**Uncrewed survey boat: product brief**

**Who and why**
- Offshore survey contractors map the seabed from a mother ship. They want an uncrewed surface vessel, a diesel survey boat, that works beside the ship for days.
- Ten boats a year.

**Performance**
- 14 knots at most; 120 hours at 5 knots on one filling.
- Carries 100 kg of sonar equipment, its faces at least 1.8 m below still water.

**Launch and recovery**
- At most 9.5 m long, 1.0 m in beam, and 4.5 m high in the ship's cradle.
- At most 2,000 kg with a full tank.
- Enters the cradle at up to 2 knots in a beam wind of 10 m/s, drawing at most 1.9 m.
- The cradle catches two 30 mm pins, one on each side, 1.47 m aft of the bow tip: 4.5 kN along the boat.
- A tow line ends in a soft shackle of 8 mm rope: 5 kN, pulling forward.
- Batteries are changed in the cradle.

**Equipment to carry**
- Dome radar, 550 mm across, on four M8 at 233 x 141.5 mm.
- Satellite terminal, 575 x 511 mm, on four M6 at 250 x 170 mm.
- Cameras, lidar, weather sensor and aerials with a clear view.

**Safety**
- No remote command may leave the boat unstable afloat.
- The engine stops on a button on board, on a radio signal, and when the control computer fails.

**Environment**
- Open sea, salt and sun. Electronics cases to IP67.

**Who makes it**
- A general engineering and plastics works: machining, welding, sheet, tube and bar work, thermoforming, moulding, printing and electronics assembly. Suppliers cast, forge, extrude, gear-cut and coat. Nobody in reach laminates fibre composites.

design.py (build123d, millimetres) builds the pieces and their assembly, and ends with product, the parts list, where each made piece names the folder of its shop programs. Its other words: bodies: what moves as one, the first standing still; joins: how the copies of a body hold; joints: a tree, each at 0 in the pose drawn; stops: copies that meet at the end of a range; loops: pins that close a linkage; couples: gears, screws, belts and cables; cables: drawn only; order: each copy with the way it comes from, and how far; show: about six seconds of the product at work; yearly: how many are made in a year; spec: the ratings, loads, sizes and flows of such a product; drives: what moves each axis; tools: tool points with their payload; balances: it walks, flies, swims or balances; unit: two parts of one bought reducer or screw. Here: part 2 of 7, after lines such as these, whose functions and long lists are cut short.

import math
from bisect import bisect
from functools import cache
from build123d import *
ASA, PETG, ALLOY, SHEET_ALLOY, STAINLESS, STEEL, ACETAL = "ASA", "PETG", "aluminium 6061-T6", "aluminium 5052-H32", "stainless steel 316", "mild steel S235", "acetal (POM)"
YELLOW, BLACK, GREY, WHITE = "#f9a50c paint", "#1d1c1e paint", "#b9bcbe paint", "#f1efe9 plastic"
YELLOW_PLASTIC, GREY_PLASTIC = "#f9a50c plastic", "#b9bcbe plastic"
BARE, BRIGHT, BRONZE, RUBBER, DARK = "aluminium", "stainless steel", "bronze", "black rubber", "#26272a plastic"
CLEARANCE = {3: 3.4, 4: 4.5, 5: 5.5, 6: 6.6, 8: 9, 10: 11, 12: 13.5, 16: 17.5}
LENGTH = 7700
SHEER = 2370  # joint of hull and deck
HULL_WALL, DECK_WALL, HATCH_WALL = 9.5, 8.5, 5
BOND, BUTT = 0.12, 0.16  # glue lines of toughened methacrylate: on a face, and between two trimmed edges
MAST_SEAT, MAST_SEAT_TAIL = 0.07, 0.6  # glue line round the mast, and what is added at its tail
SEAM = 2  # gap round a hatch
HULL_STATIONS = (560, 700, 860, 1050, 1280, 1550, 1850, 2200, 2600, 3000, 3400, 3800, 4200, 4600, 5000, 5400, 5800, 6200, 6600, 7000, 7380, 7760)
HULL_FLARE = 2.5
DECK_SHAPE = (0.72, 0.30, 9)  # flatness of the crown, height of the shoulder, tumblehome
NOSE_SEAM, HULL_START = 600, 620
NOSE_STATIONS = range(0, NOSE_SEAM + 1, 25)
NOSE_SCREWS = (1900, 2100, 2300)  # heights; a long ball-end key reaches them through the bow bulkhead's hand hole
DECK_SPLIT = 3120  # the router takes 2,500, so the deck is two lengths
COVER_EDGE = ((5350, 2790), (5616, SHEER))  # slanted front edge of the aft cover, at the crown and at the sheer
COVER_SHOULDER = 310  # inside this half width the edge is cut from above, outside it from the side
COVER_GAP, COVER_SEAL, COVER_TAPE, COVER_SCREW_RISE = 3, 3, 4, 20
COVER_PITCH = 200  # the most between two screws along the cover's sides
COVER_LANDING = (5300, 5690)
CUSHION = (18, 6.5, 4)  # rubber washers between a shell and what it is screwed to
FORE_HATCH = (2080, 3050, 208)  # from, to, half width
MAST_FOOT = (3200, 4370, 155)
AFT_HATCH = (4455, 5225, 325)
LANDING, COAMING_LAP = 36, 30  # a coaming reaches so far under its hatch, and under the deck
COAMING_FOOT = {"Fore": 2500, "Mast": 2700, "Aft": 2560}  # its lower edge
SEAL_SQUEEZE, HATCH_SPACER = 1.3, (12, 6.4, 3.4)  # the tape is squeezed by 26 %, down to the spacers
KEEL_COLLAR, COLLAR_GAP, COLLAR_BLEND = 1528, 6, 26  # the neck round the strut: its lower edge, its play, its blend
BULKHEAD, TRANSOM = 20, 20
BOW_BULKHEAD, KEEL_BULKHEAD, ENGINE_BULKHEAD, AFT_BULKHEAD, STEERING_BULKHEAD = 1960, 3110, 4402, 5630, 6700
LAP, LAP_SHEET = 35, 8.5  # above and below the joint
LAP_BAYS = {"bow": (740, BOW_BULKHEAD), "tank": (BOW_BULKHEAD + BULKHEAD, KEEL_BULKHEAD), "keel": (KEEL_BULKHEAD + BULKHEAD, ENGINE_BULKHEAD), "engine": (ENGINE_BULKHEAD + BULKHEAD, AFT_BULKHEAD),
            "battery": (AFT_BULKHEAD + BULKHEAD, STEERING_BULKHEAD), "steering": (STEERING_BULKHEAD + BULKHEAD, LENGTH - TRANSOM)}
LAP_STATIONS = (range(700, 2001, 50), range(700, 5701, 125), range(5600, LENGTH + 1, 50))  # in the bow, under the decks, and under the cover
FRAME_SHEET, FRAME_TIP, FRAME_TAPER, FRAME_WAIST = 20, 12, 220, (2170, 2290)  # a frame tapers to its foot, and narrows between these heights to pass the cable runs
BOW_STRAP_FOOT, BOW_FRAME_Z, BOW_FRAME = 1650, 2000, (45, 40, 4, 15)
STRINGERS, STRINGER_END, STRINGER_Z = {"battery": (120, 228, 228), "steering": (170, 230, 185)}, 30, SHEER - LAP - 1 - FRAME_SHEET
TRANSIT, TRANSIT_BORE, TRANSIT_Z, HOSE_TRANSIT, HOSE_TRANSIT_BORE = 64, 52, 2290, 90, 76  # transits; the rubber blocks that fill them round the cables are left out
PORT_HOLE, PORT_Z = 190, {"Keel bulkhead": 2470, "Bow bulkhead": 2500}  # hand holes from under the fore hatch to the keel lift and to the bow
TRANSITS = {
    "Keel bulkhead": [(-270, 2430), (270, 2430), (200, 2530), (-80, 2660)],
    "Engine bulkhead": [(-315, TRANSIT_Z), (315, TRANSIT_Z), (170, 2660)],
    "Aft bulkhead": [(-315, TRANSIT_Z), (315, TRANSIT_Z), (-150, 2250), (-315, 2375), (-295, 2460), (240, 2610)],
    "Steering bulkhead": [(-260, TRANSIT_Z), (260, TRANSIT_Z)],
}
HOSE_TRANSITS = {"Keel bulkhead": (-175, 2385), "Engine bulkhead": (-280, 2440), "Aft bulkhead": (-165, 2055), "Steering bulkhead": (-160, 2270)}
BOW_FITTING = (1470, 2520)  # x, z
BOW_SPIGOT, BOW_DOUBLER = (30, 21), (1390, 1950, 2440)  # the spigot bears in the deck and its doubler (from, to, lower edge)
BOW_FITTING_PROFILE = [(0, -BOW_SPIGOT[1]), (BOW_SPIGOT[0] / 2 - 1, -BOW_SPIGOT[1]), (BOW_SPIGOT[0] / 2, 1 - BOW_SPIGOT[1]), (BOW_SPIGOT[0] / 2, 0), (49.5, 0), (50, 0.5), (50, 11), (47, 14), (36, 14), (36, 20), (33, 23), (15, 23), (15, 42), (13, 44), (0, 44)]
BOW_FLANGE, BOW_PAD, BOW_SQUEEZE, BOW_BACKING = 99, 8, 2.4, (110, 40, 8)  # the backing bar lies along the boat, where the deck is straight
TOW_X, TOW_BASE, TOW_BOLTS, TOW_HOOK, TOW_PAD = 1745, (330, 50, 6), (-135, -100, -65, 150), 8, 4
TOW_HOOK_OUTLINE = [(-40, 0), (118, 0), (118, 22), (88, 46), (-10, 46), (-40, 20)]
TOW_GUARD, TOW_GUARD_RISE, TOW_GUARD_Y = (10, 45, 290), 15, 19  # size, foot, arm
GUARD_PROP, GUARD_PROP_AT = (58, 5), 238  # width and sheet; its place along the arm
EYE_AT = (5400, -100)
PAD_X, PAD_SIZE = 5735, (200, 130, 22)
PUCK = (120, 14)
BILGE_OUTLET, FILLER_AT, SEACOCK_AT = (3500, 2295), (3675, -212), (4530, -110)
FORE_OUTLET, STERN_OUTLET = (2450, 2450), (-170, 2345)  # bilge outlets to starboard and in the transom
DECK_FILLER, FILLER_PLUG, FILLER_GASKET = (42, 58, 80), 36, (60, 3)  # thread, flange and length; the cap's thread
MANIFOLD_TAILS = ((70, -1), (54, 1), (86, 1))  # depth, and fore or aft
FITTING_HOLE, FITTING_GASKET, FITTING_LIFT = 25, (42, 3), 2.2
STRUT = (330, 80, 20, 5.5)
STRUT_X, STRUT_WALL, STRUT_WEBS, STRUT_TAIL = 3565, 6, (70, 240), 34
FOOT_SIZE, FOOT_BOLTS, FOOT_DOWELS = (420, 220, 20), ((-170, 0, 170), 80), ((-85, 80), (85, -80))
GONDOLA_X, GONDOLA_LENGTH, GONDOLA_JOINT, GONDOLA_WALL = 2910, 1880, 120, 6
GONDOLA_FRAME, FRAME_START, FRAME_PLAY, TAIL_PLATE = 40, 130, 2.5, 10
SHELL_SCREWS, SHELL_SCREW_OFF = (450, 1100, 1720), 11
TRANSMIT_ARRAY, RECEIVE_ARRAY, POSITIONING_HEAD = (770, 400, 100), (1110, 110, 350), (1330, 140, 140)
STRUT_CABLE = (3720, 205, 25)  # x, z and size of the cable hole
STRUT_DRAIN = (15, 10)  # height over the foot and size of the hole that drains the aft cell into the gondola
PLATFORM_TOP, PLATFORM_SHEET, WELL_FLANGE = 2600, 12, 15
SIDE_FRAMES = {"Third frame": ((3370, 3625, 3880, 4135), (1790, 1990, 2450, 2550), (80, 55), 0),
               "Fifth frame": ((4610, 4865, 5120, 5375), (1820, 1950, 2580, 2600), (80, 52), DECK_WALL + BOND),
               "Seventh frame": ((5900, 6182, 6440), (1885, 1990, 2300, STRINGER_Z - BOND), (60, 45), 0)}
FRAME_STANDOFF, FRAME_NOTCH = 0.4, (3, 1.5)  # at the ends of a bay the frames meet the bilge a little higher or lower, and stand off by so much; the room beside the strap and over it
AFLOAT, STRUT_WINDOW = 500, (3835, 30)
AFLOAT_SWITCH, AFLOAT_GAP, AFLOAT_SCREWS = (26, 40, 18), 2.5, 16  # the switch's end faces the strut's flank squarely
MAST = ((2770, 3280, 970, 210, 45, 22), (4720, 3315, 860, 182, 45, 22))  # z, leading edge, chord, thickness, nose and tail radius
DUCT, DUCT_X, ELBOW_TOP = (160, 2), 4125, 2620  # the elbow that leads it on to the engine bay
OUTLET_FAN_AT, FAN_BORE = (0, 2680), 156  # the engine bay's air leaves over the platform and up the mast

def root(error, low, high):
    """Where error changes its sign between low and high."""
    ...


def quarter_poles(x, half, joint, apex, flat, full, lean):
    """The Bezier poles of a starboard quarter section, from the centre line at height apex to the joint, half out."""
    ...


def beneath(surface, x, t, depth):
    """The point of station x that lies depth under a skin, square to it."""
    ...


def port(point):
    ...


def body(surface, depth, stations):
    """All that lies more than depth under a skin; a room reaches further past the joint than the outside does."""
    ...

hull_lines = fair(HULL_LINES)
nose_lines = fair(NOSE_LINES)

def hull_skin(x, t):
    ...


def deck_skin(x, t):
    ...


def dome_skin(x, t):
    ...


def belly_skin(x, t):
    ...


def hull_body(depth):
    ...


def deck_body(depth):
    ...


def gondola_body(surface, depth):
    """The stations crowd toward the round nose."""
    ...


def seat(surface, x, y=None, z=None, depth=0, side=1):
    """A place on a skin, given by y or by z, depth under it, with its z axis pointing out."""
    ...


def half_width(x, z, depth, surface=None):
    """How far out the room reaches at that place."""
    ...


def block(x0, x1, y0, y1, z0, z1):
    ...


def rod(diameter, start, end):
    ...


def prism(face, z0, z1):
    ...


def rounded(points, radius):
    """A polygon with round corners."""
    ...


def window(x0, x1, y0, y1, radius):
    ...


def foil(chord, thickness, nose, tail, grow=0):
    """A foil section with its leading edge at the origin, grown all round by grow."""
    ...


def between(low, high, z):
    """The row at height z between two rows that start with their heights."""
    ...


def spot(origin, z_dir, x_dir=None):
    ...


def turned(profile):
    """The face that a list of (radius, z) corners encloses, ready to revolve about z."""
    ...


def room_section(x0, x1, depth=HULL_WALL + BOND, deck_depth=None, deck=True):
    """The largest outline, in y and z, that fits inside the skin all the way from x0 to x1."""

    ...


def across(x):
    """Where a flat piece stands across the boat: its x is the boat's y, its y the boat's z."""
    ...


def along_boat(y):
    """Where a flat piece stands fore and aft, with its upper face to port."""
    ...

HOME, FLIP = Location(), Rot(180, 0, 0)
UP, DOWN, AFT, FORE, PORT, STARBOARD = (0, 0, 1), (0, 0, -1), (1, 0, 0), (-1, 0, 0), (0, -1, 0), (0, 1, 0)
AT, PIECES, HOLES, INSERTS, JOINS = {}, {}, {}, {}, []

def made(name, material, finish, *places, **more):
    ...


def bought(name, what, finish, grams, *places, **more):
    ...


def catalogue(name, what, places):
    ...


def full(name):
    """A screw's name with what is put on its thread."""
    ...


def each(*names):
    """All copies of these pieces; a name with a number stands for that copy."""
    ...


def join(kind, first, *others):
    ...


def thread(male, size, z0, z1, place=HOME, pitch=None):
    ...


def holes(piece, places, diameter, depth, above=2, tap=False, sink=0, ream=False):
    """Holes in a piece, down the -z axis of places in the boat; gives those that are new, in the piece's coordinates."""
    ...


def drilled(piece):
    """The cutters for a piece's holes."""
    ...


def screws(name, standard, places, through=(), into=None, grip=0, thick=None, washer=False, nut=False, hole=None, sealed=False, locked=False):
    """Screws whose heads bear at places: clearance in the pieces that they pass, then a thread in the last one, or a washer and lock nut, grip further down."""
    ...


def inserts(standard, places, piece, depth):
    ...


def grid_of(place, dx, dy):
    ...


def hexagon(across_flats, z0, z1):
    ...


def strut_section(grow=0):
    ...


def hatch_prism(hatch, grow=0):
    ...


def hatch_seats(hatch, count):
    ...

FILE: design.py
def cover_edge_x(z):
    (x0, z0), (x1, z1) = COVER_EDGE
    return x0 + (x1 - x0) * (z0 - z) / (z0 - z1)


def cover_edge_arc(shift=0):
    """The cover's front edge over the crown, in plan; it ends at the shoulders."""
    x = cover_edge_x(seat(deck_skin, COVER_EDGE[0][0] + 80, COVER_SHOULDER).position.Z) + shift
    return Edge.make_three_point_arc((x, -COVER_SHOULDER), (COVER_EDGE[0][0] + shift, 0), (x, COVER_SHOULDER))


def crown_waste(shift, far):
    """In plan, what lies between the cover's edge over the crown and x = far."""
    arc = cover_edge_arc(shift)
    face = Face(Wire([arc, *Wire.make_polygon([arc @ 1, (far, COVER_SHOULDER), (far, -COVER_SHOULDER), arc @ 0], close=False).edges()]))
    face = face if face.normal_at().Z > 0 else -face
    return face.fillet_2d(8, face.vertices())


def beside_cover_edge(shift, far):
    """All that lies between the cover's front edge and x = far."""
    outline = [(cover_edge_x(z) + shift, z) for z in (SHEER - 20, 2760)] + [(far, 2760), (far, SHEER - 20)]
    flanks = [Solid.extrude(along_boat(side * (COVER_SHOULDER - 25)) * rounded(outline, 0), (0, side * 200, 0)) for side in (-1, 1)]
    return [prism(crown_waste(shift, far), 2500, 3000), *flanks]


def deck_layer(top, bottom, x0, x1, z0=SHEER + BUTT):
    """The layer between two depths under the deck's skin, from x0 to x1."""
    return deck_body(top).intersect(block(x0, x1, -500, 500, z0, 3000)).solids()[0].cut(deck_body(bottom))


def hull_form(depth):
    """The hull to a depth under its skin, with the blended neck that the strut passes through."""
    rings = [(Pos(0, 0, KEEL_COLLAR + rise) * strut_section(COLLAR_GAP + HULL_WALL - depth + rise * 0.03)).outer_wire() for rise in (-35, 90)]
    near_strut = lambda v: KEEL_COLLAR < v.Z < KEEL_COLLAR + 80 and abs(v.X - STRUT_X - STRUT[0] / 2) < STRUT[0] * 0.6
    with BuildPart() as form:
        add(hull_body(depth))
        add(Solid.make_loft(rings, ruled=True))
        fillet([e for e in form.edges().filter_by(GeomType.BSPLINE) if e.length < 400 and all(map(near_strut, e.vertices()))], COLLAR_BLEND + depth)
    return form.part


made("Hull", ASA, YELLOW_PLASTIC)


def make_hull():
    with BuildPart() as hull:
        add(hull_form(0))
        add(block(HULL_START + BUTT / 2, LENGTH, -500, 500, KEEL_COLLAR, SHEER), mode=Mode.INTERSECT)
        add(hull_form(HULL_WALL), mode=Mode.SUBTRACT)
        add(drilled("Hull"), mode=Mode.SUBTRACT)
    return hull.part


made("Fore deck", ASA, YELLOW_PLASTIC)
made("Mid deck", ASA, YELLOW_PLASTIC)
join("glue", "Hull", "Fore deck", "Mid deck")
join("glue", "Fore deck", "Mid deck")


def make_fore_deck():
    with BuildPart() as deck:
        add(deck_layer(0, DECK_WALL, HULL_START + BUTT / 2, DECK_SPLIT - BUTT))
        add(hatch_prism(FORE_HATCH, SEAM), mode=Mode.SUBTRACT)
        add(drilled("Fore deck"), mode=Mode.SUBTRACT)
    return deck.part


def make_mid_deck():
    with BuildPart() as deck:
        add(deck_layer(0, DECK_WALL, DECK_SPLIT, COVER_EDGE[1][0] + 20))
        add([hatch_prism(MAST_FOOT, SEAM), hatch_prism(AFT_HATCH, SEAM)], mode=Mode.SUBTRACT)
        add(beside_cover_edge(0, COVER_EDGE[1][0] + 100), mode=Mode.SUBTRACT)
        add(drilled("Mid deck"), mode=Mode.SUBTRACT)
    return deck.part


SIDES = {-1: "Port", 1: "Starboard"}
strap_name = lambda side, bay: f"{SIDES[side]} {bay} strap"
strap_foot = lambda bay: BOW_STRAP_FOOT if bay == "bow" else SHEER - LAP
STRAPS = [strap_name(side, bay) for bay in LAP_BAYS for side in SIDES]
for bay, decks in zip(LAP_BAYS, (["Fore deck"], ["Fore deck"], ["Mid deck"], ["Mid deck"], [], [])):
    for side in SIDES:
        made(strap_name(side, bay), ASA, GREY_PLASTIC)
        join("glue", strap_name(side, bay), "Hull", *decks)
made("First frame", ASA, GREY_PLASTIC, Pos(0, 0, BOW_FRAME_Z))
join("glue", "First frame", *(strap_name(side, "bow") for side in SIDES))
for bay, panels in zip(STRINGERS, (("Aft bulkhead-1", "Steering bulkhead-1"), ("Steering bulkhead-1", "Transom-1"))):
    made(f"{bay.title()} stringer", ASA, GREY_PLASTIC, Pos(0, 0, STRINGER_Z), Pos(0, 0, STRINGER_Z + FRAME_SHEET) * FLIP)
    join("glue", f"{bay.title()} stringer", "Hull", *panels)


def frame_seats(stations, heights, lining):
    """Starboard and port at each station. A frame stands square to the shell where it meets it, and leans to reach both places; under a stringer it stands upright."""
    (_, low, high, head), planes, leans = heights, [], []
    inner = lambda x, z, play=0: Vector(x, half_width(x, z, (HULL_WALL if z <= SHEER else DECK_WALL + lining) + play), z)
    normal = lambda x, z: (inner(x, z + 1) - inner(x, z - 1)).cross(inner(x + 1, z) - inner(x - 1, z))
    for x, place in zip(stations, (2 * k / (len(stations) - 1) - 1 for k in range(len(stations)))):
        square = normal(x, low).cross(normal(x, high)) if head > SHEER else normal(x, high).cross(Vector(UP))
        plane = Plane(inner(x, high), x_dir=Vector(UP).cross(square), z_dir=square)
        bilge = lambda at: plane.to_local_coords(inner(at, low, FRAME_STANDOFF * place ** 2))
        foot = bilge(root(lambda at: bilge(at).Z, x - 100, x + 100))
        planes.append(plane)
        leans.append(math.degrees(math.atan(foot.X / foot.Y)))
    seats = [plane.location * Rot(0, 0, max(leans) - lean) * Pos(0, -high, -FRAME_SHEET / 2) for plane, lean in zip(planes, leans)]
    return [copy for at in seats for face in [Plane(at * Pos(0, 0, FRAME_SHEET))] for copy in (at, spot(port(face.origin), -port(face.z_dir), port(face.x_dir)))]


for name, (stations, heights, _, lining) in SIDE_FRAMES.items():
    made(name, ASA, GREY_PLASTIC, *frame_seats(stations, heights, lining))
    join("glue", name, "Hull")
    for k, copy in enumerate(each(name)):
        x = stations[k // 2]
        head = "Mid deck" if x < ENGINE_BULKHEAD else "Aft coaming-1" if x < COVER_LANDING[0] else "Cover landing-1" if x < AFT_BULKHEAD else f"Battery stringer-{k % 2 + 1}"
        join("glue", copy, head)


def inner_edge(surface, x, depth, z0, z1, count=7):
    """The curve up the starboard side of station x, depth under a skin, from height z0 to z1."""
    first, last = (root(lambda t: beneath(surface, x, t, depth).Z - z, 0, 1.05) for z in (z0, z1))
    return Edge.make_spline([beneath(surface, x, first + (last - first) * k / (count - 1), depth) for k in range(count)], parameters=list(range(count)))


def lap_edges(x, depth, z0, z1):
    """The section of a starboard strap's face, depth inside the glued one, from z0 up to z1; it blends from the hull's wall into the deck's."""
    above = inner_edge(deck_skin, x, DECK_WALL + BOND + depth, SHEER + 12 if z0 < SHEER else z0, z1)
    if z0 > SHEER:
        return [above]
    below = inner_edge(hull_skin, x, HULL_WALL + BUTT + depth, z0, SHEER - 10, 7 if z0 >= SHEER - LAP else 25)
    return [below, Edge.make_spline([below @ 1, above @ 0], [below % 1, above % 0]), above]


@cache
def lap_band(outer, inner, z0, stations, side):
    """The layer between two depths, along the joint under the decks or under the cover."""
    if side < 0:
        return lap_band(outer, inner, z0, stations, 1).mirror(Plane.XZ)
    sections = [[lap_edges(x, depth, z0, SHEER + LAP) for depth in (outer, inner)] for x in stations]
    return Solid.make_loft([Wire([*face, Edge.make_line(face[-1] @ 1, rear[-1] @ 1), *rear[::-1], Edge.make_line(rear[0] @ 0, face[0] @ 0)]) for face, rear in sections])


def lap_layer(name, side, outer, inner, x0, x1, z0):
    with BuildPart() as layer:
        add(lap_band(outer, inner, z0, LAP_STATIONS[(x0 > BOW_BULKHEAD) + (x0 > AFT_BULKHEAD)], side))
        add(block(x0, x1, -500, 500, 1500, 3000), mode=Mode.INTERSECT)
        if name in HOLES:
            add(drilled(name), mode=Mode.SUBTRACT)
    return layer.part


def joint_strap(side, bay):
    return lap_layer(strap_name(side, bay), side, 0, LAP_SHEET, LAP_BAYS[bay][0] + BUTT, LAP_BAYS[bay][1] - BUTT, strap_foot(bay))


def make_port_bow_strap():
    return joint_strap(-1, "bow")


def make_starboard_bow_strap():
    return joint_strap(1, "bow")


def make_port_tank_strap():
    return joint_strap(-1, "tank")


def make_starboard_tank_strap():
    return joint_strap(1, "tank")


def make_port_keel_strap():
    return joint_strap(-1, "keel")


def make_starboard_keel_strap():
    return joint_strap(1, "keel")


def make_port_engine_strap():
    return joint_strap(-1, "engine")


def make_starboard_engine_strap():
    return joint_strap(1, "engine")


def make_port_battery_strap():
    return joint_strap(-1, "battery")


def make_starboard_battery_strap():
    return joint_strap(1, "battery")


def make_port_steering_strap():
    return joint_strap(-1, "steering")


def make_starboard_steering_strap():
    return joint_strap(1, "steering")


def make_first_frame():
    (rail, rung, count, corner), x0, x1 = BOW_FRAME, LAP_BAYS["bow"][0], BOW_BULKHEAD - FRAME_SHEET
    edge = lambda x: half_width(x, BOW_FRAME_Z, HULL_WALL + BUTT + LAP_SHEET + BOND / 2)
    side = [Vector(x, edge(x)) for x in (x0 + (x1 - x0) * k / 16 for k in range(17))]
    pitch = (x1 - x0 - rung) / count
    windows = [(x0 + k * pitch + rung, x0 + (k + 1) * pitch) for k in range(count)]
    with BuildPart() as frame:
        with BuildSketch():
            with BuildLine():
                starboard, port_side = Spline(side), Spline([port(point) for point in side])
                Line(starboard @ 0, port_side @ 0)
                Line(starboard @ 1, port_side @ 1)
            make_face()
            add([rounded([(x, way * max(edge(x) - rail, corner + 1)) for x, way in ((fore, -1), (aft, -1), (aft, 1), (fore, 1))], corner) for fore, aft in windows], mode=Mode.SUBTRACT)
        extrude(amount=FRAME_SHEET, dir=(0, 0, 1))
    return frame.part


def side_frame(name):
    """It fits inside the hull at all its stations. It is notched over the strap, and its head bears on the deck, or in the engine bay on the coaming or the cover's landing; under the cover it ends at the stringer."""
    (_, (foot, _, _, head), (depth, waist), lining), (deep, narrow) = SIDE_FRAMES[name], FRAME_WAIST
    decked, notch = head > SHEER, LAP + FRAME_NOTCH[0]

    def reach(z, more=0):
        outs, (skin, wall) = [], (hull_skin, HULL_WALL) if z <= SHEER else (deck_skin, DECK_WALL)
        for at in AT[name][::2]:
            for face in (0, FRAME_SHEET):
                out = 0
                for _ in range(3):
                    point = (at * Pos(out, z, face)).position
                    out += half_width(point.X, point.Z, wall + BOND / 2 + more, skin) - point.Y
                outs.append(out)
        return Vector(min(outs), z)

    run = lambda z0, z1, count, more=0: [reach(z0 + (z1 - z0) * k / count, more) for k in range(count + 1)]
    lower = run(foot, SHEER - notch if decked else head, 30)
    depths = [(foot, FRAME_TIP), (foot + FRAME_TAPER, depth), ((foot + FRAME_TAPER + deep) / 2, depth), (deep, depth), (narrow, waist)]
    depths += [(SHEER - 5, waist + LAP_SHEET / 2), (SHEER + 100, waist + lining / 2 - FRAME_TIP), (head, lining + 2 * FRAME_TIP)] if decked else [(head, waist)]
    with BuildPart() as frame:
        with BuildSketch():
            with BuildLine():
                outer = [Spline(lower)]
                if decked:
                    outer.append(Spline(run(SHEER + notch, head, 8, lining)))
                    Polyline(lower[-1], *(reach(SHEER + rise, LAP_SHEET + FRAME_NOTCH[1]) for rise in (-notch, -5, LAP + 1)), outer[-1] @ 0)
                edge = Spline([reach(*row) for row in depths])
                Line(outer[-1] @ 1, edge @ 1)
                Line(outer[0] @ 0, edge @ 0)
            make_face()
        extrude(amount=FRAME_SHEET, dir=(0, 0, 1))
    return frame.part


def make_third_frame():
    return side_frame("Third frame")


def make_fifth_frame():
    return side_frame("Fifth frame")


def make_seventh_frame():
    return side_frame("Seventh frame")


def stringer(bay):
    x0, x1, (taper, fore, aft) = LAP_BAYS[bay][0] + BOND, LAP_BAYS[bay][1] - BOND, STRINGERS[bay]
    side = [Vector(x, half_width(x, STRINGER_Z, HULL_WALL + BOND / 2)) for x in (x0 + (x1 - x0) * k / 12 for k in range(13))]
    with BuildPart() as shelf:
        with BuildSketch():
            with BuildLine():
                Spline(side)
                Polyline(side[0], side[0] - (0, STRINGER_END), (x0 + taper, fore), (x1 - taper, aft), side[-1] - (0, STRINGER_END), side[-1])
            make_face()
        extrude(amount=FRAME_SHEET, dir=(0, 0, 1))
    return shelf.part


def make_battery_stringer():
    return stringer("battery")


def make_steering_stringer():
    return stringer("steering")


# Three flush covers, each screwed through a sponge seal into inserts in a coaming that is bonded under the deck
for lid, stem, outline, count, deck in (("Fore hatch", "Fore", FORE_HATCH, 5, "Fore deck"), ("Mast foot", "Mast", MAST_FOOT, 6, "Mid deck"), ("Aft hatch", "Aft", AFT_HATCH, 4, "Mid deck")):
    made(lid, ASA, YELLOW_PLASTIC)
    made(stem + " coaming", ASA, GREY_PLASTIC)
    bought(lid + " seal", "EPDM sponge sealing tape 30 x 5, self-adhesive", RUBBER, 70, material="foam")
    screws(lid + " screw", "ISO10642 M6x20", hatch_seats(outline, count), through=(lid,), sealed=True)
    bought(lid + " spacer", "spacer 12 x 6.4 x 3.4, stainless", BRIGHT, 2, *(at * Pos(0, 0, 0.33 - DECK_WALL - BOND) for at in hatch_seats(outline, count)), material=STAINLESS)
    holes(lid + " seal", hatch_seats(outline, count), HATCH_SPACER[0], 20)
    inserts("INSERT M6x8", hatch_seats(outline, count), stem + " coaming", DECK_WALL + 0.1)
    join("glue", stem + " coaming", deck, lid + " seal")


def hatch(name, outline):
    with BuildPart() as lid:
        add(deck_layer(0, HATCH_WALL, outline[0] - 20, outline[1] + 20))
        add(hatch_prism(outline), mode=Mode.INTERSECT)
        add(drilled(name), mode=Mode.SUBTRACT)
    return lid.part


def coaming(stem, outline):
    with BuildPart() as frame:
        add(deck_layer(COAMING_TOP, COAMING_UNDERSIDE, outline[0] - COAMING_LAP, outline[1] + COAMING_LAP, COAMING_FOOT[stem]))
        add([hatch_prism(outline, -LANDING), *drilled(stem + " coaming")], mode=Mode.SUBTRACT)
    return frame.part


def hatch_seal(name, outline):
    with BuildPart() as seal:
        add(deck_layer(SEAL_TOP, COAMING_TOP, outline[0] - 60, outline[1] + 60))
        add(hatch_prism(outline, -3), mode=Mode.INTERSECT)
        add(hatch_prism(outline, 3 - LANDING), mode=Mode.SUBTRACT)
        add(drilled(name), mode=Mode.SUBTRACT)
    return seal.part


COAMING_TOP, COAMING_UNDERSIDE = DECK_WALL + BOND, 2 * DECK_WALL + BOND
SEAL_TOP = HATCH_WALL - SEAL_SQUEEZE


def make_fore_hatch():
    return hatch("Fore hatch", FORE_HATCH)


def make_aft_hatch():
    return hatch("Aft hatch", AFT_HATCH)


def mast_partners():
    """The mast's outline where it passes its foot, which rises aft."""
    edge, chord = between(*MAST, 2755)[0], sum(between(*MAST, 2785)[:2]) - between(*MAST, 2755)[0]
    return Pos(edge, 0) * foil(chord + MAST_SEAT_TAIL, *between(*MAST, 2760)[2:], MAST_SEAT)


def make_mast_foot():
    with BuildPart() as foot:
        add(hatch("Mast foot", MAST_FOOT))
        add(prism(mast_partners(), 2700, 2900), mode=Mode.SUBTRACT)
    return foot.part


def make_fore_coaming():
    return coaming("Fore", FORE_HATCH)


def make_mast_coaming():
    return coaming("Mast", MAST_FOOT)


def make_aft_coaming():
    return coaming("Aft", AFT_HATCH)


def make_fore_hatch_spacer():
    return tube_of(*HATCH_SPACER)


def make_mast_foot_spacer():
    return tube_of(*HATCH_SPACER)


def make_aft_hatch_spacer():
    return tube_of(*HATCH_SPACER)


def make_fore_hatch_seal():
    return hatch_seal("Fore hatch seal", FORE_HATCH)


def make_mast_foot_seal():
    return hatch_seal("Mast foot seal", MAST_FOOT)


def make_aft_hatch_seal():
    return hatch_seal("Aft hatch seal", AFT_HATCH)


# ---------------------------------------------------------------- bulkheads, nose and aft cover

BULKHEADS = {"Nose bulkhead": HULL_START, "Bow bulkhead": BOW_BULKHEAD, "Keel bulkhead": KEEL_BULKHEAD, "Engine bulkhead": ENGINE_BULKHEAD, "Aft bulkhead": AFT_BULKHEAD, "Steering bulkhead": STEERING_BULKHEAD}
for name, x in BULKHEADS.items():
    made(name, ASA, GREY_PLASTIC, across(x))
made("Transom", ASA, YELLOW_PLASTIC, across(LENGTH - TRANSOM))
join("glue", "Hull", *BULKHEADS, "Transom")
bought("Cable transit", "round multi-cable transit 64, with sealing blocks", DARK, 120, *(across(BULKHEADS[name] + BULKHEAD) * Pos(*at) for name, places in TRANSITS.items() for at in places), material="PA6")
JOINS += [[copy, name + "-1", "glue"] for copy, name in zip(each("Cable transit"), [name for name, places in TRANSITS.items() for _ in places])]
bought("Hose transit", "round pipe transit 90, with sealing blocks", DARK, 200, *(across(BULKHEADS[name] + BULKHEAD) * Pos(*at) for name, at in HOSE_TRANSITS.items()), material="PA6")
JOINS += [[copy, name + "-1", "glue"] for copy, name in zip(each("Hose transit"), HOSE_TRANSITS)]
PORT_THREAD = PORT_HOLE - 10
bought("Inspection port", "ring of a screw-in inspection port 180", WHITE, 180, across(KEEL_BULKHEAD) * Pos(0, PORT_Z["Keel bulkhead"]) * FLIP, across(BOW_BULKHEAD + BULKHEAD) * Pos(0, PORT_Z["Bow bulkhead"]), material="PA6", threads=[thread(False, PORT_THREAD, 6, -10, pitch=4)])
bought("Inspection port lid", "lid with O-ring for a screw-in inspection port 180", WHITE, 220, *(at * Pos(0, 0, 6) for at in AT["Inspection port"]), material="PA6", threads=[thread(True, PORT_THREAD, 0, -14, pitch=4)])
JOINS += [[copy, name + "-1", "glue"] for copy, name in zip(each("Inspection port"), PORT_Z)]


def make_inspection_port():
    return revolved([(PORT_THREAD / 2, 6), (PORT_HOLE / 2 + 15, 6), (PORT_HOLE / 2 + 15, 0), (PORT_HOLE / 2 - 0.1, 0), (PORT_HOLE / 2 - 0.1, -BULKHEAD), (PORT_THREAD / 2, -BULKHEAD)])


def make_inspection_port_lid():
    radius = PORT_THREAD / 2
    with BuildPart() as lid:
        revolve(turned([(0, -14), (radius, -14), (radius, 0), (radius + 8, 0), (radius + 8, 4), (radius - 6, 4), (radius - 8, -10), (0, -10)]), Axis.Z)
        add(block(5 - radius, radius - 5, -6, 6, -12, 4))
    return lid.part


def transit(size, bore):
    return revolved([(bore / 2, 8), (size / 2 + 8, 8), (size / 2 + 8, 0), (size / 2 - 0.1, 0), (size / 2 - 0.1, -BULKHEAD - 6), (bore / 2, -BULKHEAD - 6)])


def make_cable_transit():
    return transit(TRANSIT, TRANSIT_BORE)


def make_hose_transit():
    return transit(HOSE_TRANSIT, HOSE_TRANSIT_BORE)


def bulkhead(name, deck_depth=DECK_WALL + BOND):
    x = BULKHEADS[name]
    with BuildPart() as panel:
        with BuildSketch():
            add(room_section(x, x + BULKHEAD, deck_depth=deck_depth))
            if name == "Aft bulkhead":  # two ears close it between the straps, under the cover's landing
                half = [(half_width(x + BULKHEAD, z, depth + BOND), z) for z, depth in ((SHEER - LAP, HULL_WALL + 2), (SHEER, HULL_WALL + 1), (SHEER + LAP, DECK_WALL))]
                add(rounded([(-y, z) for y, z in half[::-1]] + half, 0))
            if name in TRANSITS:
                with Locations(TRANSITS[name]):
                    Circle(TRANSIT / 2, mode=Mode.SUBTRACT)
                with Locations(HOSE_TRANSITS[name]):
                    Circle(HOSE_TRANSIT / 2, mode=Mode.SUBTRACT)
            if name in PORT_Z:
                with Locations((0, PORT_Z[name])):
                    Circle(PORT_HOLE / 2, mode=Mode.SUBTRACT)
            if name == "Engine bulkhead":
                with Locations(FAN_AT):
                    Circle(DUCT[0] / 2 + BOND, mode=Mode.SUBTRACT)
                with Locations(OUTLET_FAN_AT):
                    Circle(FAN_BORE / 2, mode=Mode.SUBTRACT)
        extrude(amount=BULKHEAD)
        if name in HOLES:
            add(drilled(name), mode=Mode.SUBTRACT)
    return panel.part


def make_nose_bulkhead():
    return bulkhead("Nose bulkhead")


def make_bow_bulkhead():
    return bulkhead("Bow bulkhead")


def make_keel_bulkhead():
    return bulkhead("Keel bulkhead")


def make_engine_bulkhead():
    return bulkhead("Engine bulkhead")


def make_aft_bulkhead():
    return bulkhead("Aft bulkhead", COAMING_UNDERSIDE + BOND)


def make_steering_bulkhead():
    return bulkhead("Steering bulkhead")


def make_transom():
    with BuildPart() as transom:
        extrude(room_section(LENGTH - TRANSOM, LENGTH, deck_depth=DECK_WALL + BOND), TRANSOM)
        add(drilled("Transom"), mode=Mode.SUBTRACT)
    return transom.part


made("Nose plate", ASA, BLACK, across(NOSE_SEAM))
made("Nose cap", "foam", YELLOW_PLASTIC)
join("glue", "Nose plate", "Nose cap")
NOSE_SCREW_AT = [across(HULL_START + BULKHEAD) * Pos(0, z) for z in NOSE_SCREWS]
screws("Nose screw", "ISO4762 M8x35", NOSE_SCREW_AT, through=("Nose bulkhead",), washer=True)
inserts("INSERT M8x12", NOSE_SCREW_AT, "Nose plate", BULKHEAD)


def make_nose_plate():
    with BuildPart() as plate:
        extrude(room_section(NOSE_SEAM + 10, NOSE_SEAM + 11, 0), HULL_START - NOSE_SEAM)
        add(drilled("Nose plate"), mode=Mode.SUBTRACT)
    return plate.part


def nose_section(x):
    half, keel, joint, crown = nose_lines(x)
    edges = []
    for apex, shape in ((crown, DECK_SHAPE), (keel, (*hull_lines(NOSE_SEAM)[3:], HULL_FLARE))):
        poles = [Vector(p) for p in quarter_poles(x, half, joint, apex, *shape)]
        edges += [Edge.make_bezier(*poles), Edge.make_bezier(*map(port, poles))]
    return Wire(edges)


def make_nose_cap():
    """A bumper of skinned polyurethane foam."""
    with BuildPart() as cap:
        add(Solid.make_loft([nose_section(x) for x in NOSE_STATIONS]))
    return cap.part


made("Cover landing", ASA, GREY_PLASTIC)
made("Aft cover", ASA, YELLOW_PLASTIC)
join("glue", "Cover landing", "Mid deck", "Aft bulkhead")
bought("Cover front seal", "EPDM sponge sealing tape 30 x 5, self-adhesive", RUBBER, 40, material="foam")
bought("Cover side seal", "EPDM sponge sealing tape 8 x 4, self-adhesive", RUBBER, 20, Pos(0, 0, SHEER), Pos(0, 0, SHEER + COVER_TAPE) * FLIP, material="foam")
join("glue", "Cover front seal", "Cover landing")
join("glue", "Hull", "Cover side seal")
COVER_SIDE_SEATS = [seat(deck_skin, x, z=SHEER + COVER_SCREW_RISE, depth=0.3, side=side) for x in (STEERING_BULKHEAD + BULKHEAD / 2, LENGTH - TRANSOM / 2) for side in (-1, 1)]
COVER_SEATS = {"Cover landing": [seat(deck_skin, x, side * y, depth=0.3) for x, y in ((5430, 220), (5610, 380)) for side in (-1, 1)] + [seat(deck_skin, EYE_AT[0], -EYE_AT[1], depth=0.3)],
               "Steering bulkhead": [seat(deck_skin, STEERING_BULKHEAD + BULKHEAD / 2 + 2, side * 170, depth=0.3) for side in (-1, 1)] + COVER_SIDE_SEATS[:2],
               "Transom": [seat(deck_skin, LENGTH - TRANSOM / 2 + 2, side * 70, depth=0.3) for side in (-1, 1)] + COVER_SIDE_SEATS[2:]}
EYE_SEAT = seat(deck_skin, *EYE_AT, depth=-0.05)
for bay, first_x, last_x in (("battery", 5690, STEERING_BULKHEAD + BULKHEAD / 2), ("steering", STEERING_BULKHEAD + BULKHEAD / 2, LENGTH - TRANSOM / 2)):
    count = math.ceil((last_x - first_x) / COVER_PITCH)
    for side in SIDES:
        COVER_SEATS[strap_name(side, bay)] = [seat(deck_skin, first_x + (last_x - first_x) * k / count, z=SHEER + COVER_SCREW_RISE, depth=0.3, side=side) for k in range(bay == "steering", count)]
STRAP_SEATS = {name: COVER_SEATS[name] for name in STRAPS if name in COVER_SEATS}
screws("Cover screw", "ISO10642 M6x20", sum(COVER_SEATS.values(), []), through=("Aft cover",), sealed=True)
for name, places in STRAP_SEATS.items():
    inserts("INSERT M6x8", places, name, DECK_WALL + 0.1)
bought("Cover spacer", "spacer 12 x 6.4 x 3.4, stainless", BRIGHT, 2, *(at * Pos(0, 0, 0.33 - DECK_WALL - BOND) for at in sum(STRAP_SEATS.values(), [])), material=STAINLESS)
# Along each side the screws draw the cover onto a tape on the straps, down to the spacers; the tape under its edge keeps the wash off that
for side, name in SIDES.items():
    bought(name + " lap seal", "EPDM sponge sealing tape 30 x 5, self-adhesive", RUBBER, 50, material="foam")
    holes(name + " lap seal", [at for at in [*COVER_SIDE_SEATS[:2], *sum(STRAP_SEATS.values(), [])] if at.position.Y * side > 0], HATCH_SPACER[0], 20)
    join("glue", name + " lap seal", strap_name(side, "battery"), strap_name(side, "steering"))
inserts("INSERT M6x8", [*COVER_SEATS["Cover landing"], EYE_SEAT * Pos(0, 0, -0.35)], "Cover landing", DECK_WALL + 0.1)
inserts("INSERT M6x8", COVER_SEATS["Steering bulkhead"], "Steering bulkhead", DECK_WALL + 2)
inserts("INSERT M6x8", COVER_SEATS["Transom"], "Transom", DECK_WALL + 2)
bought("Deck eye", "eye bolt M6 x 20, stainless", BRIGHT, 60, EYE_SEAT, material=STAINLESS, threads=[thread(True, 6, 0, -20)])
holes("Aft cover", [EYE_SEAT], CLEARANCE[6], 12)
RUBBER_WASHER = "EPDM washer 6.5 x 18 x 4, self-adhesive"
bought("Cover cushion", RUBBER_WASHER, RUBBER, 1, *(at * Pos(0, 0, -DECK_WALL) for at in [*COVER_SEATS["Cover landing"], EYE_SEAT * Pos(0, 0, -0.35)]), material="rubber EPDM")
join("glue", "Cover landing", "Cover cushion")
for name, panel in (("Cover middle seal", "Steering bulkhead"), ("Cover rear seal", "Transom")):
    bought(name, "EPDM sponge sealing tape 20 x 5, self-adhesive", RUBBER, 25, material="foam")
    holes(name, COVER_SEATS[panel], CLEARANCE[6], 20)
    join("glue", name, panel)


def make_cover_landing():
    with BuildPart() as arch:
        add(deck_layer(COAMING_TOP, COAMING_UNDERSIDE, *COVER_LANDING, SHEER + LAP + BUTT))
        add(drilled("Cover landing"), mode=Mode.SUBTRACT)
    return arch.part


def make_aft_cover():
    with BuildPart() as cover:
        add(deck_layer(0, HATCH_WALL, COVER_EDGE[0][0] - 20, LENGTH, SHEER + COVER_SEAL))
        add(beside_cover_edge(COVER_GAP, COVER_EDGE[0][0] - 100), mode=Mode.SUBTRACT)
        add(drilled("Aft cover"), mode=Mode.SUBTRACT)
    return cover.part


def make_cover_front_seal():
    with BuildPart() as seal:
        add(deck_layer(SEAL_TOP, COAMING_TOP, COVER_LANDING[1] - 45, COVER_LANDING[1] - 15, SHEER + COVER_TAPE))
    return seal.part


def arch_seal(name, x, foot):
    """The tape on the upper edge of a panel that stands at x. It seals at the aft edge, where the cover lies closest; drawn filling the wedge"""
    with BuildPart() as seal:
        add(deck_body(SEAL_TOP))
        add(block(x, x + BULKHEAD, -500, 500, foot, 3000), mode=Mode.INTERSECT)
        add([Solid.extrude(across(x - 1) * room_section(x, x + BULKHEAD, deck_depth=DECK_WALL + BOND), (BULKHEAD + 2, 0, 0)), *drilled(name)], mode=Mode.SUBTRACT)
    return seal.part


def make_cover_middle_seal():
    return arch_seal("Cover middle seal", STEERING_BULKHEAD, SHEER + LAP)


def make_cover_rear_seal():
    return arch_seal("Cover rear seal", LENGTH - TRANSOM, SHEER + COVER_TAPE)


def lap_seal(side):
    return lap_layer(SIDES[side] + " lap seal", side, SEAL_TOP - COAMING_TOP, 0, COVER_LANDING[1] - 15, LENGTH - TRANSOM, SHEER + COVER_TAPE + 1)


def make_port_lap_seal():
    return lap_seal(-1)

def make_starboard_lap_seal():
    return lap_seal(1)


def make_cover_spacer():
    return tube_of(*HATCH_SPACER)


def make_cover_cushion():
    return tube_of(*CUSHION)


def make_cover_side_seal():
    xs = [COVER_EDGE[1][0] + 5 + (LENGTH - COVER_EDGE[1][0] - 5) * k / 8 for k in range(9)]
    with BuildPart() as seal:
        with BuildSketch():
            with BuildLine():
                outer, inner = (Spline([(x, hull_lines(x)[0] - inset) for x in xs]) for inset in (0.5, HULL_WALL - 1))
                Line(outer @ 0, inner @ 0)
                Line(outer @ 1, inner @ 1)
            make_face()
        extrude(amount=COVER_TAPE, dir=(0, 0, 1))
    return seal.part


def make_deck_eye():
    with BuildPart() as eye:
        revolve(turned([(0, 8), (7, 8), (10, 4), (10, 0), (3, 0), (3, -20), (0, -20)]), Axis.Z)
        with Locations(Pos(0, 0, 24) * Rot(90, 0, 0)):
            Torus(16, 4.5)
    return eye.part


# ---------------------------------------------------------------- deck fittings

# The pins by which the recovery cradle catches the bow
BOW_SEATS = [seat(deck_skin, BOW_FITTING[0], z=BOW_FITTING[1], side=side) for side in (-1, 1)]
made("Bow fitting", STAINLESS, BRIGHT, *(at * Pos(0, 0, BOW_PAD - BOW_SQUEEZE) for at in BOW_SEATS))
made("Bow pad", "rubber EPDM", RUBBER, *(at * Pos(0, 0, -BOW_SQUEEZE) for at in BOW_SEATS))
made("Bow doubler", ASA, GREY_PLASTIC)
join("glue", "Bow doubler", "Fore deck")
BOW_INSIDE = -min((BOW_SEATS[1].inverse() * seat(deck_skin, corner.X, z=corner.Z, depth=COAMING_UNDERSIDE + 0.03)).position.Z
                  for corner in (at.position for at in grid_of(BOW_SEATS[1], BOW_BACKING[0] - 12, BOW_BACKING[1])))
made("Bow backing", STAINLESS, BRIGHT, *(at * Pos(0, 0, -BOW_INSIDE) * FLIP for at in BOW_SEATS))
screws("Bow screw", "ISO10642 M10x100", [at * Pos(0, 0, BOW_FITTING_PROFILE[-1][1]) for at in AT["Bow fitting"]], through=("Bow fitting", "Bow backing"), grip=BOW_FITTING_PROFILE[-1][1] + BOW_PAD - BOW_SQUEEZE + BOW_INSIDE + BOW_BACKING[2], sealed=True, nut=True)
for name in ("Bow pad", "Fore deck", "Bow doubler"):
    holes(name, AT["Bow fitting"], BOW_SPIGOT[0] + 0.25, 30, BOW_PAD)


def fore_deck_body(depth):
    return body(deck_skin, depth, HULL_STATIONS[1:11])


def make_bow_doubler():
    """A second skin under the recovery pins and the tow fitting."""
    with BuildPart() as doubler:
        add(fore_deck_body(COAMING_TOP))
        add(block(*BOW_DOUBLER[:2], -500, 500, BOW_DOUBLER[2], 3000), mode=Mode.INTERSECT)
        add(fore_deck_body(COAMING_UNDERSIDE), mode=Mode.SUBTRACT)
        add(drilled("Bow doubler"), mode=Mode.SUBTRACT)
    return doubler.part


def make_bow_fitting():
    with BuildPart() as fitting:
        revolve(turned(BOW_FITTING_PROFILE), Axis.Z)
        add(drilled("Bow fitting"), mode=Mode.SUBTRACT)
    return fitting.part


def make_bow_backing():
    return bar_of("Bow backing", BOW_BACKING, 10)


def make_bow_pad():
    with BuildPart() as pad:
        Cylinder(BOW_FLANGE / 2, BOW_PAD, align=(Align.CENTER, Align.CENTER, Align.MIN))
        add(drilled("Bow pad"), mode=Mode.SUBTRACT)
    return pad.part


TOW_SEAT = seat(deck_skin, TOW_X, 0, depth=1.4 - TOW_PAD)
GUARD_FOOT = TOW_SEAT * Pos(-TOW_BASE[0] / 2 + 6, 0, TOW_BASE[2] + TOW_GUARD[0] / 2)
made("Tow base", STAINLESS, BRIGHT, TOW_SEAT)
TOW_INSIDE = min((TOW_SEAT.inverse() * seat(deck_skin, at.position.X, TOW_BASE[1] / 2, depth=COAMING_UNDERSIDE)).position.Z for at in grid_of(TOW_SEAT, *TOW_BASE[:2])) + 1.8 - TOW_PAD
made("Tow pad", "rubber EPDM", RUBBER, TOW_SEAT * Pos(0, 0, -TOW_PAD), TOW_SEAT * Pos(0, 0, TOW_INSIDE))
made("Tow backing", STAINLESS, BRIGHT, TOW_SEAT * Pos(0, 0, TOW_INSIDE - TOW_BASE[2]))
made("Tow hook", STAINLESS, BRIGHT, TOW_SEAT * Pos(0, TOW_HOOK / 2, TOW_BASE[2]) * Rot(90, 0, 0))
made("Tow guard", STAINLESS, BRIGHT, *(GUARD_FOOT * Pos(0, side * TOW_GUARD_Y, 0) for side in (-1, 1)))
made("Guard prop", STAINLESS, BRIGHT, GUARD_FOOT * Pos(TOW_GUARD[1], 0, 0) * Rot(0, -TOW_GUARD_RISE, 0) * across(GUARD_PROP_AT))
join("weld", "Tow base", "Tow hook", "Tow guard", "Guard prop")
join("weld", "Guard prop", "Tow guard")
screws("Tow screw", "ISO10642 M8x50", [TOW_SEAT * Pos(x, 0, TOW_BASE[2]) for x in TOW_BOLTS], through=("Tow base", "Fore deck", "Bow doubler", "Tow backing"), sealed=True, nut=True, grip=2 * TOW_BASE[2] - TOW_INSIDE)
holes("Tow pad", [TOW_SEAT * Pos(x, 0, 0) for x in TOW_BOLTS], CLEARANCE[8], TOW_PAD + 2)


def make_tow_backing():
    return bar_of("Tow backing", TOW_BASE, 8)


def make_tow_base():
    return bar_of("Tow base", TOW_BASE, 8)


def make_tow_pad():
    return bar_of("Tow pad", (*TOW_BASE[:2], TOW_PAD), 8)


def make_tow_hook():
    with BuildPart() as hook:
        with BuildSketch():
            add(rounded(TOW_HOOK_OUTLINE, 3))
            with Locations((8, 22), (68, 22)):
                SlotOverall(40, 22, mode=Mode.SUBTRACT)
        extrude(amount=TOW_HOOK)
    return hook.part


def make_guard_prop():
    rise = math.radians(TOW_GUARD_RISE)
    drop = GUARD_PROP_AT * math.tan(rise) + TOW_GUARD[0] / 2 / math.cos(rise)
    with BuildPart() as prop:
        with BuildSketch():
            add(rounded([(-TOW_BASE[1] / 2 + 3, -drop), (TOW_BASE[1] / 2 - 3, -drop), (GUARD_PROP[0] / 2 + 1, TOW_GUARD[0]), (-GUARD_PROP[0] / 2 - 1, TOW_GUARD[0])], 4))
            with GridLocations(2 * TOW_GUARD_Y, 0, 2, 1):
                Circle(TOW_GUARD[0] / 2 + 0.15, mode=Mode.SUBTRACT)
        extrude(amount=GUARD_PROP[1], dir=(0, 0, 1))
    return prop.part


def make_tow_guard():
    size, foot, arm = TOW_GUARD
    with BuildPart() as guard:
        with BuildLine() as path:
            FilletPolyline((0, 0, 0), (foot, 0, 0), Vector(foot, 0, 0) + Vector(arm, 0, 0).rotate(Axis.Y, -TOW_GUARD_RISE), radius=4 * size)
        with BuildSketch(Plane.YZ):
            Circle(size / 2)
        sweep(path=path.line)
    return guard.part


PAD_TOP = Pos(PAD_X, 0, round(hull_lines(PAD_X)[2]) + PAD_SIZE[2])
PUCK_AT = PAD_TOP * Pos(-(PAD_SIZE[0] - PAD_SIZE[1]) / 2, 0, 0)
made("Aerial pad", PETG, YELLOW_PLASTIC, PAD_TOP)
bought("Deck aerial", "low-profile GNSS and Iridium aerial, adhesive mount", DARK, 250, PUCK_AT)
join("glue", "Aerial pad", "Aft cover", "Deck aerial")
holes("Aerial pad", [PUCK_AT], 12, 50)
holes("Aft cover", [PUCK_AT], 12, 50)


def make_aerial_pad():
    with BuildPart() as pad:
        with BuildSketch():
            SlotOverall(*PAD_SIZE[:2])
        extrude(amount=-2 * PAD_SIZE[2])
        chamfer(pad.edges().group_by(Axis.Z)[-1], 3)
        add(PAD_TOP.inverse() * Pos(0, 0, BOND) * deck_body(0), mode=Mode.SUBTRACT)
        add(drilled("Aerial pad"), mode=Mode.SUBTRACT)
    return pad.part


def make_deck_aerial():
    with BuildPart() as puck:
        Cylinder(PUCK[0] / 2, PUCK[1], align=(Align.CENTER, Align.CENTER, Align.MIN))
        fillet(puck.edges().group_by(Axis.Z)[-1], 8)
    return puck.part


# Bilge outlets and the cooling water inlet, each drawn down on its gasket by a nut or by its valve
SKIN_FITTINGS = {"Hull": [seat(hull_skin, BILGE_OUTLET[0], z=BILGE_OUTLET[1], side=-1, depth=-FITTING_LIFT), seat(hull_skin, *SEACOCK_AT, depth=-FITTING_LIFT)],
                 "Fore deck": [seat(deck_skin, FORE_OUTLET[0], z=FORE_OUTLET[1], depth=-FITTING_LIFT) * Rot(0, 0, 180)], "Transom": [across(LENGTH + FITTING_LIFT) * Pos(STERN_OUTLET)]}
bought("Skin fitting", "through-hull fitting M24 x 1.5, bronze", "#4a3a26 paint", 150, *sum(SKIN_FITTINGS.values(), []), material="phosphor bronze", threads=[thread(True, 24, -DECK_WALL - 1, -40, pitch=1.5)])
bought("Skin fitting nut", "flange nut M24 x 1.5, bronze", BRONZE, 50, *(at * Pos(0, 0, -FITTING_LIFT - grip) * FLIP for at, grip in zip(AT["Skin fitting"], (HULL_WALL + 0.09, HULL_WALL + 0.78))), material="phosphor bronze", threads=[thread(False, 24, 0, 10, pitch=1.5)])
bought("Seacock", "ball valve M24 x 1.5 with hose tail, bronze, set in locking thread sealant", BRONZE, 500, AT["Skin fitting"][1] * Pos(0, 0, -24) * FLIP, material="phosphor bronze", threads=[thread(False, 24, 0, 18, pitch=1.5)])
for shell, places in SKIN_FITTINGS.items():
    holes(shell, places, FITTING_HOLE, TRANSOM + 5 if shell == "Transom" else 20, 0)
bought("Outlet valve", "non-return elbow M24 x 1.5 with flange and 19 mm tail", WHITE, 90, *(at * Pos(0, 0, -FITTING_LIFT - grip) * FLIP for at, grip in zip(AT["Skin fitting"][2:], (DECK_WALL + 0.35, TRANSOM))), material="PA6", threads=[thread(False, 24, 0, 32, pitch=1.5)])
# The tank is filled from the deck, through a cap with an O-ring
FILLER_SEAT = seat(deck_skin, *FILLER_AT, depth=-FITTING_LIFT)
bought("Deck filler", "diesel deck filler M42 x 2 with 38 mm tail, stainless", BRIGHT, 300, FILLER_SEAT, material=STAINLESS, threads=[thread(True, DECK_FILLER[0], -10, -40, pitch=2), thread(False, FILLER_PLUG, 4, -12, pitch=2)])
bought("Filler cap", "cap M36 x 2 with O-ring for a deck filler", "#4a3a26 paint", 100, FILLER_SEAT * Pos(0, 0, 4), material=STAINLESS, threads=[thread(True, FILLER_PLUG, 0, -12, pitch=2)])
bought("Filler gasket", "NBR flat gasket 43 x 60 x 3", RUBBER, 6, FILLER_SEAT * FLIP, material="rubber NBR")
bought("Filler nut", "lock nut M42 x 2, stainless", BRIGHT, 50, FILLER_SEAT * Pos(0, 0, -FITTING_LIFT - COAMING_UNDERSIDE - 1.5) * FLIP, material=STAINLESS, threads=[thread(False, DECK_FILLER[0], 0, 8, pitch=2)])
for shell in ("Mid deck", "Mast coaming"):
    holes(shell, [FILLER_SEAT], DECK_FILLER[0] + 0.5, 30, 0)
bought("Skin fitting gasket", "NBR flat gasket 25 x 42 x 3", RUBBER, 4, *(at * FLIP for at in AT["Skin fitting"]), material="rubber NBR")
bought("Bilge manifold", "manifold M24 x 1.5 with three non-return valves and 19 mm tails, set in locking thread sealant", WHITE, 300, AT["Skin fitting"][0] * Pos(0, 0, -24) * FLIP, material="PA6", threads=[thread(False, 24, 0, 18, pitch=1.5)])


def make_skin_fitting():
    with BuildPart() as fitting:
        revolve(turned([(8, 5), (15, 5), (21, 1.5), (21, 0), (12.4, 0), (12.4, -DECK_WALL), (12, -DECK_WALL - 1), (12, -40), (8, -40)]), Axis.Z)
    return fitting.part


def make_outlet_valve():
    with BuildPart() as valve:
        revolve(turned([(12, 0), (20, 0), (20, 3), (17, 3), (17, 58), (0, 58), (0, 32), (12, 32)]), Axis.Z)
        add(rod(19, (0, 0, 45), (50, 0, 45)))
    return valve.part


def make_deck_filler():
    size, flange, length = DECK_FILLER
    return revolved([(FILLER_PLUG / 2, 4), (flange / 2 - 4, 4), (flange / 2, 1.5), (flange / 2, 0), (size / 2, 0), (size / 2, -40), (19, -43), (19, -length), (16, -length), (16, -14), (FILLER_PLUG / 2, -12)])


def make_filler_cap():
    with BuildPart() as cap:
        revolve(turned([(0, -12), (FILLER_PLUG / 2, -12), (FILLER_PLUG / 2, 0), (23, 0), (23, 3), (20, 5), (0, 5)]), Axis.Z)
        add(block(-18, 18, -3, 3, 4, 14))
    return cap.part


def make_filler_gasket():
    return tube_of(FILLER_GASKET[0], DECK_FILLER[0] + 1, FILLER_GASKET[1])


def make_filler_nut():
    return thin_nut(DECK_FILLER[0], 8)


def make_skin_fitting_gasket():
    return tube_of(FITTING_GASKET[0], FITTING_HOLE, FITTING_GASKET[1])


def make_skin_fitting_nut():
    with BuildPart() as nut:
        add([hexagon(32, 0, 10), rod(40, (0, 0, 0), (0, 0, 3))])
        Hole(12)
    return nut.part


def manifold_tail(depth, way):
    return AT["Bilge manifold"][0] * Pos(way * 45, 0, depth) * Rot(0, way * 90, 0)


def make_bilge_manifold():
    with BuildPart() as manifold:
        revolve(turned([(12, 0), (20, 0), (20, 104), (0, 104), (0, 18), (12, 18)]), Axis.Z)
        add([rod(19, (0, 0, depth), (way * 45, 0, depth)) for depth, way in MANIFOLD_TAILS])
    return manifold.part


def make_seacock():
    with BuildPart() as valve:
        revolve(turned([(12, 0), (17, 0), (17, 16), (22, 24), (22, 50), (16, 58), (9.5, 58), (9.5, 90), (8, 90), (8, 18), (12, 18)]), Axis.Z)
        add([rod(12, (20, 0, 37), (36, 0, 37)), block(32, 36, -8, 8, 30, 110)])
    return valve.part


# ---------------------------------------------------------------- gondola and strut

GONDOLA = Pos(GONDOLA_X, 0, 0)
FRAME_UNDER, FRAME_TOP = GONDOLA_JOINT - GONDOLA_FRAME / 2, GONDOLA_JOINT + GONDOLA_FRAME / 2
STRUT_MIDDLE, STRUT_BASE = STRUT_X + STRUT[0] / 2, FRAME_TOP + FOOT_SIZE[2]
made("Gondola dome", ASA, YELLOW_PLASTIC, GONDOLA)
made("Gondola belly", ASA, YELLOW_PLASTIC, GONDOLA)
made("Gondola frame", STEEL, GREY, GONDOLA * Pos(0, 0, FRAME_UNDER))
made("Gondola tail", ASA, YELLOW_PLASTIC, across(GONDOLA_X + GONDOLA_LENGTH))
made("Strut", "aluminium 6063-T6", BLACK, Pos(STRUT_X, 0, STRUT_BASE))
made("Strut foot", ALLOY, BLACK, Pos(STRUT_MIDDLE, 0, FRAME_TOP))
join("weld", "Strut", "Strut foot")
screws("Foot screw", "ISO4762 M16x50", [Pos(STRUT_MIDDLE + x, side * FOOT_BOLTS[1], STRUT_BASE) for x in FOOT_BOLTS[0] for side in (-1, 1)], ("Strut foot",), "Gondola frame", FOOT_SIZE[2], GONDOLA_FRAME, washer=True)
catalogue("Foot dowel", "ISO2338 12x40", [Pos(STRUT_MIDDLE + x, y, STRUT_BASE - 42) for x, y in FOOT_DOWELS])
holes("Gondola frame", [at * Pos(0, 0, 22) for at in AT["Foot dowel"]], 12, 24, ream=True)
holes("Strut foot", [at * Pos(0, 0, 42) for at in AT["Foot dowel"]], 12.2, FOOT_SIZE[2] + 2)
join("press", "Gondola frame", "Foot dowel")
holes("Strut", [spot((STRUT_CABLE[0], STRUT[1] / 2, STRUT_CABLE[1]), (0, 1, 0))], STRUT_CABLE[2], 15)
for z, size in ((PLATFORM_TOP + AFLOAT_SWITCH[2] / 2 - AFLOAT, STRUT_WINDOW[1]), (STRUT_BASE + STRUT_DRAIN[0], STRUT_DRAIN[1])):
    holes("Strut", [spot((STRUT_WINDOW[0], -STRUT[1] / 2, z), (0, -1, 0))], size, 32)
for shell, surface, off in (("dome", dome_skin, SHELL_SCREW_OFF), ("belly", belly_skin, -SHELL_SCREW_OFF)):
    seats = [GONDOLA * seat(surface, x + 2 * off, z=GONDOLA_JOINT + off, depth=0.3, side=side) for x in SHELL_SCREWS for side in (-1, 1)]
    screws(f"{shell.title()} screw", "ISO10642 M6x20", seats, (f"Gondola {shell}",), "Gondola frame", GONDOLA_WALL - 1, sealed=True)
bought("Gondola cushion", RUBBER_WASHER, RUBBER, 1, *(at * Pos(0, 0, 0.3 - GONDOLA_WALL) * FLIP for at in AT[full("Dome screw")] + AT[full("Belly screw")]), material="rubber EPDM")
DOME_CUSHIONS, BELLY_CUSHIONS = each("Gondola cushion")[:2 * len(SHELL_SCREWS)], each("Gondola cushion")[2 * len(SHELL_SCREWS):]
join("glue", "Gondola dome", *DOME_CUSHIONS)
join("glue", "Gondola belly", *BELLY_CUSHIONS)
bought("Tail anode", "zinc anode 130 x 50 x 20", "zinc", 850, across(GONDOLA_X + GONDOLA_LENGTH + TAIL_PLATE) * Pos(0, GONDOLA_JOINT), material="zinc")
screws("Tail screw", "ISO4762 M8x40", [AT["Tail anode"][0] * Pos(y, 0, 12) for y in (-40, 40)], ("Tail anode", "Gondola tail"), "Gondola frame", 12 + TAIL_PLATE, sealed=True)


def gondola_shell(name, surface, z, openings):
    with BuildPart() as shell:
        add(gondola_body(surface, 0))
        add(block(-10, GONDOLA_LENGTH - BUTT / 2, -400, 400, GONDOLA_JOINT + math.copysign(BUTT / 2, z), z), mode=Mode.INTERSECT)
        add(gondola_body(surface, GONDOLA_WALL), mode=Mode.SUBTRACT)
        add([prism(face, min(z, GONDOLA_JOINT + 30), max(z, GONDOLA_JOINT - 30)) for face in openings], mode=Mode.SUBTRACT)
        add(drilled(name), mode=Mode.SUBTRACT)
    return shell.part


def dome_opening():
    return GONDOLA.inverse() * strut_section(3)


def array_outline(array, grow=0):
    x, length, width = array
    return window(x - length / 2 - grow, x + length / 2 + grow, -width / 2 - grow, width / 2 + grow, (length / 2 - 1 if length == width else 12) + grow)


def make_gondola_dome():
    return gondola_shell("Gondola dome", dome_skin, 500, [dome_opening()])


def make_gondola_belly():
    return gondola_shell("Gondola belly", belly_skin, -100, [array_outline(array, 3) for array in (TRANSMIT_ARRAY, RECEIVE_ARRAY, POSITIONING_HEAD)])
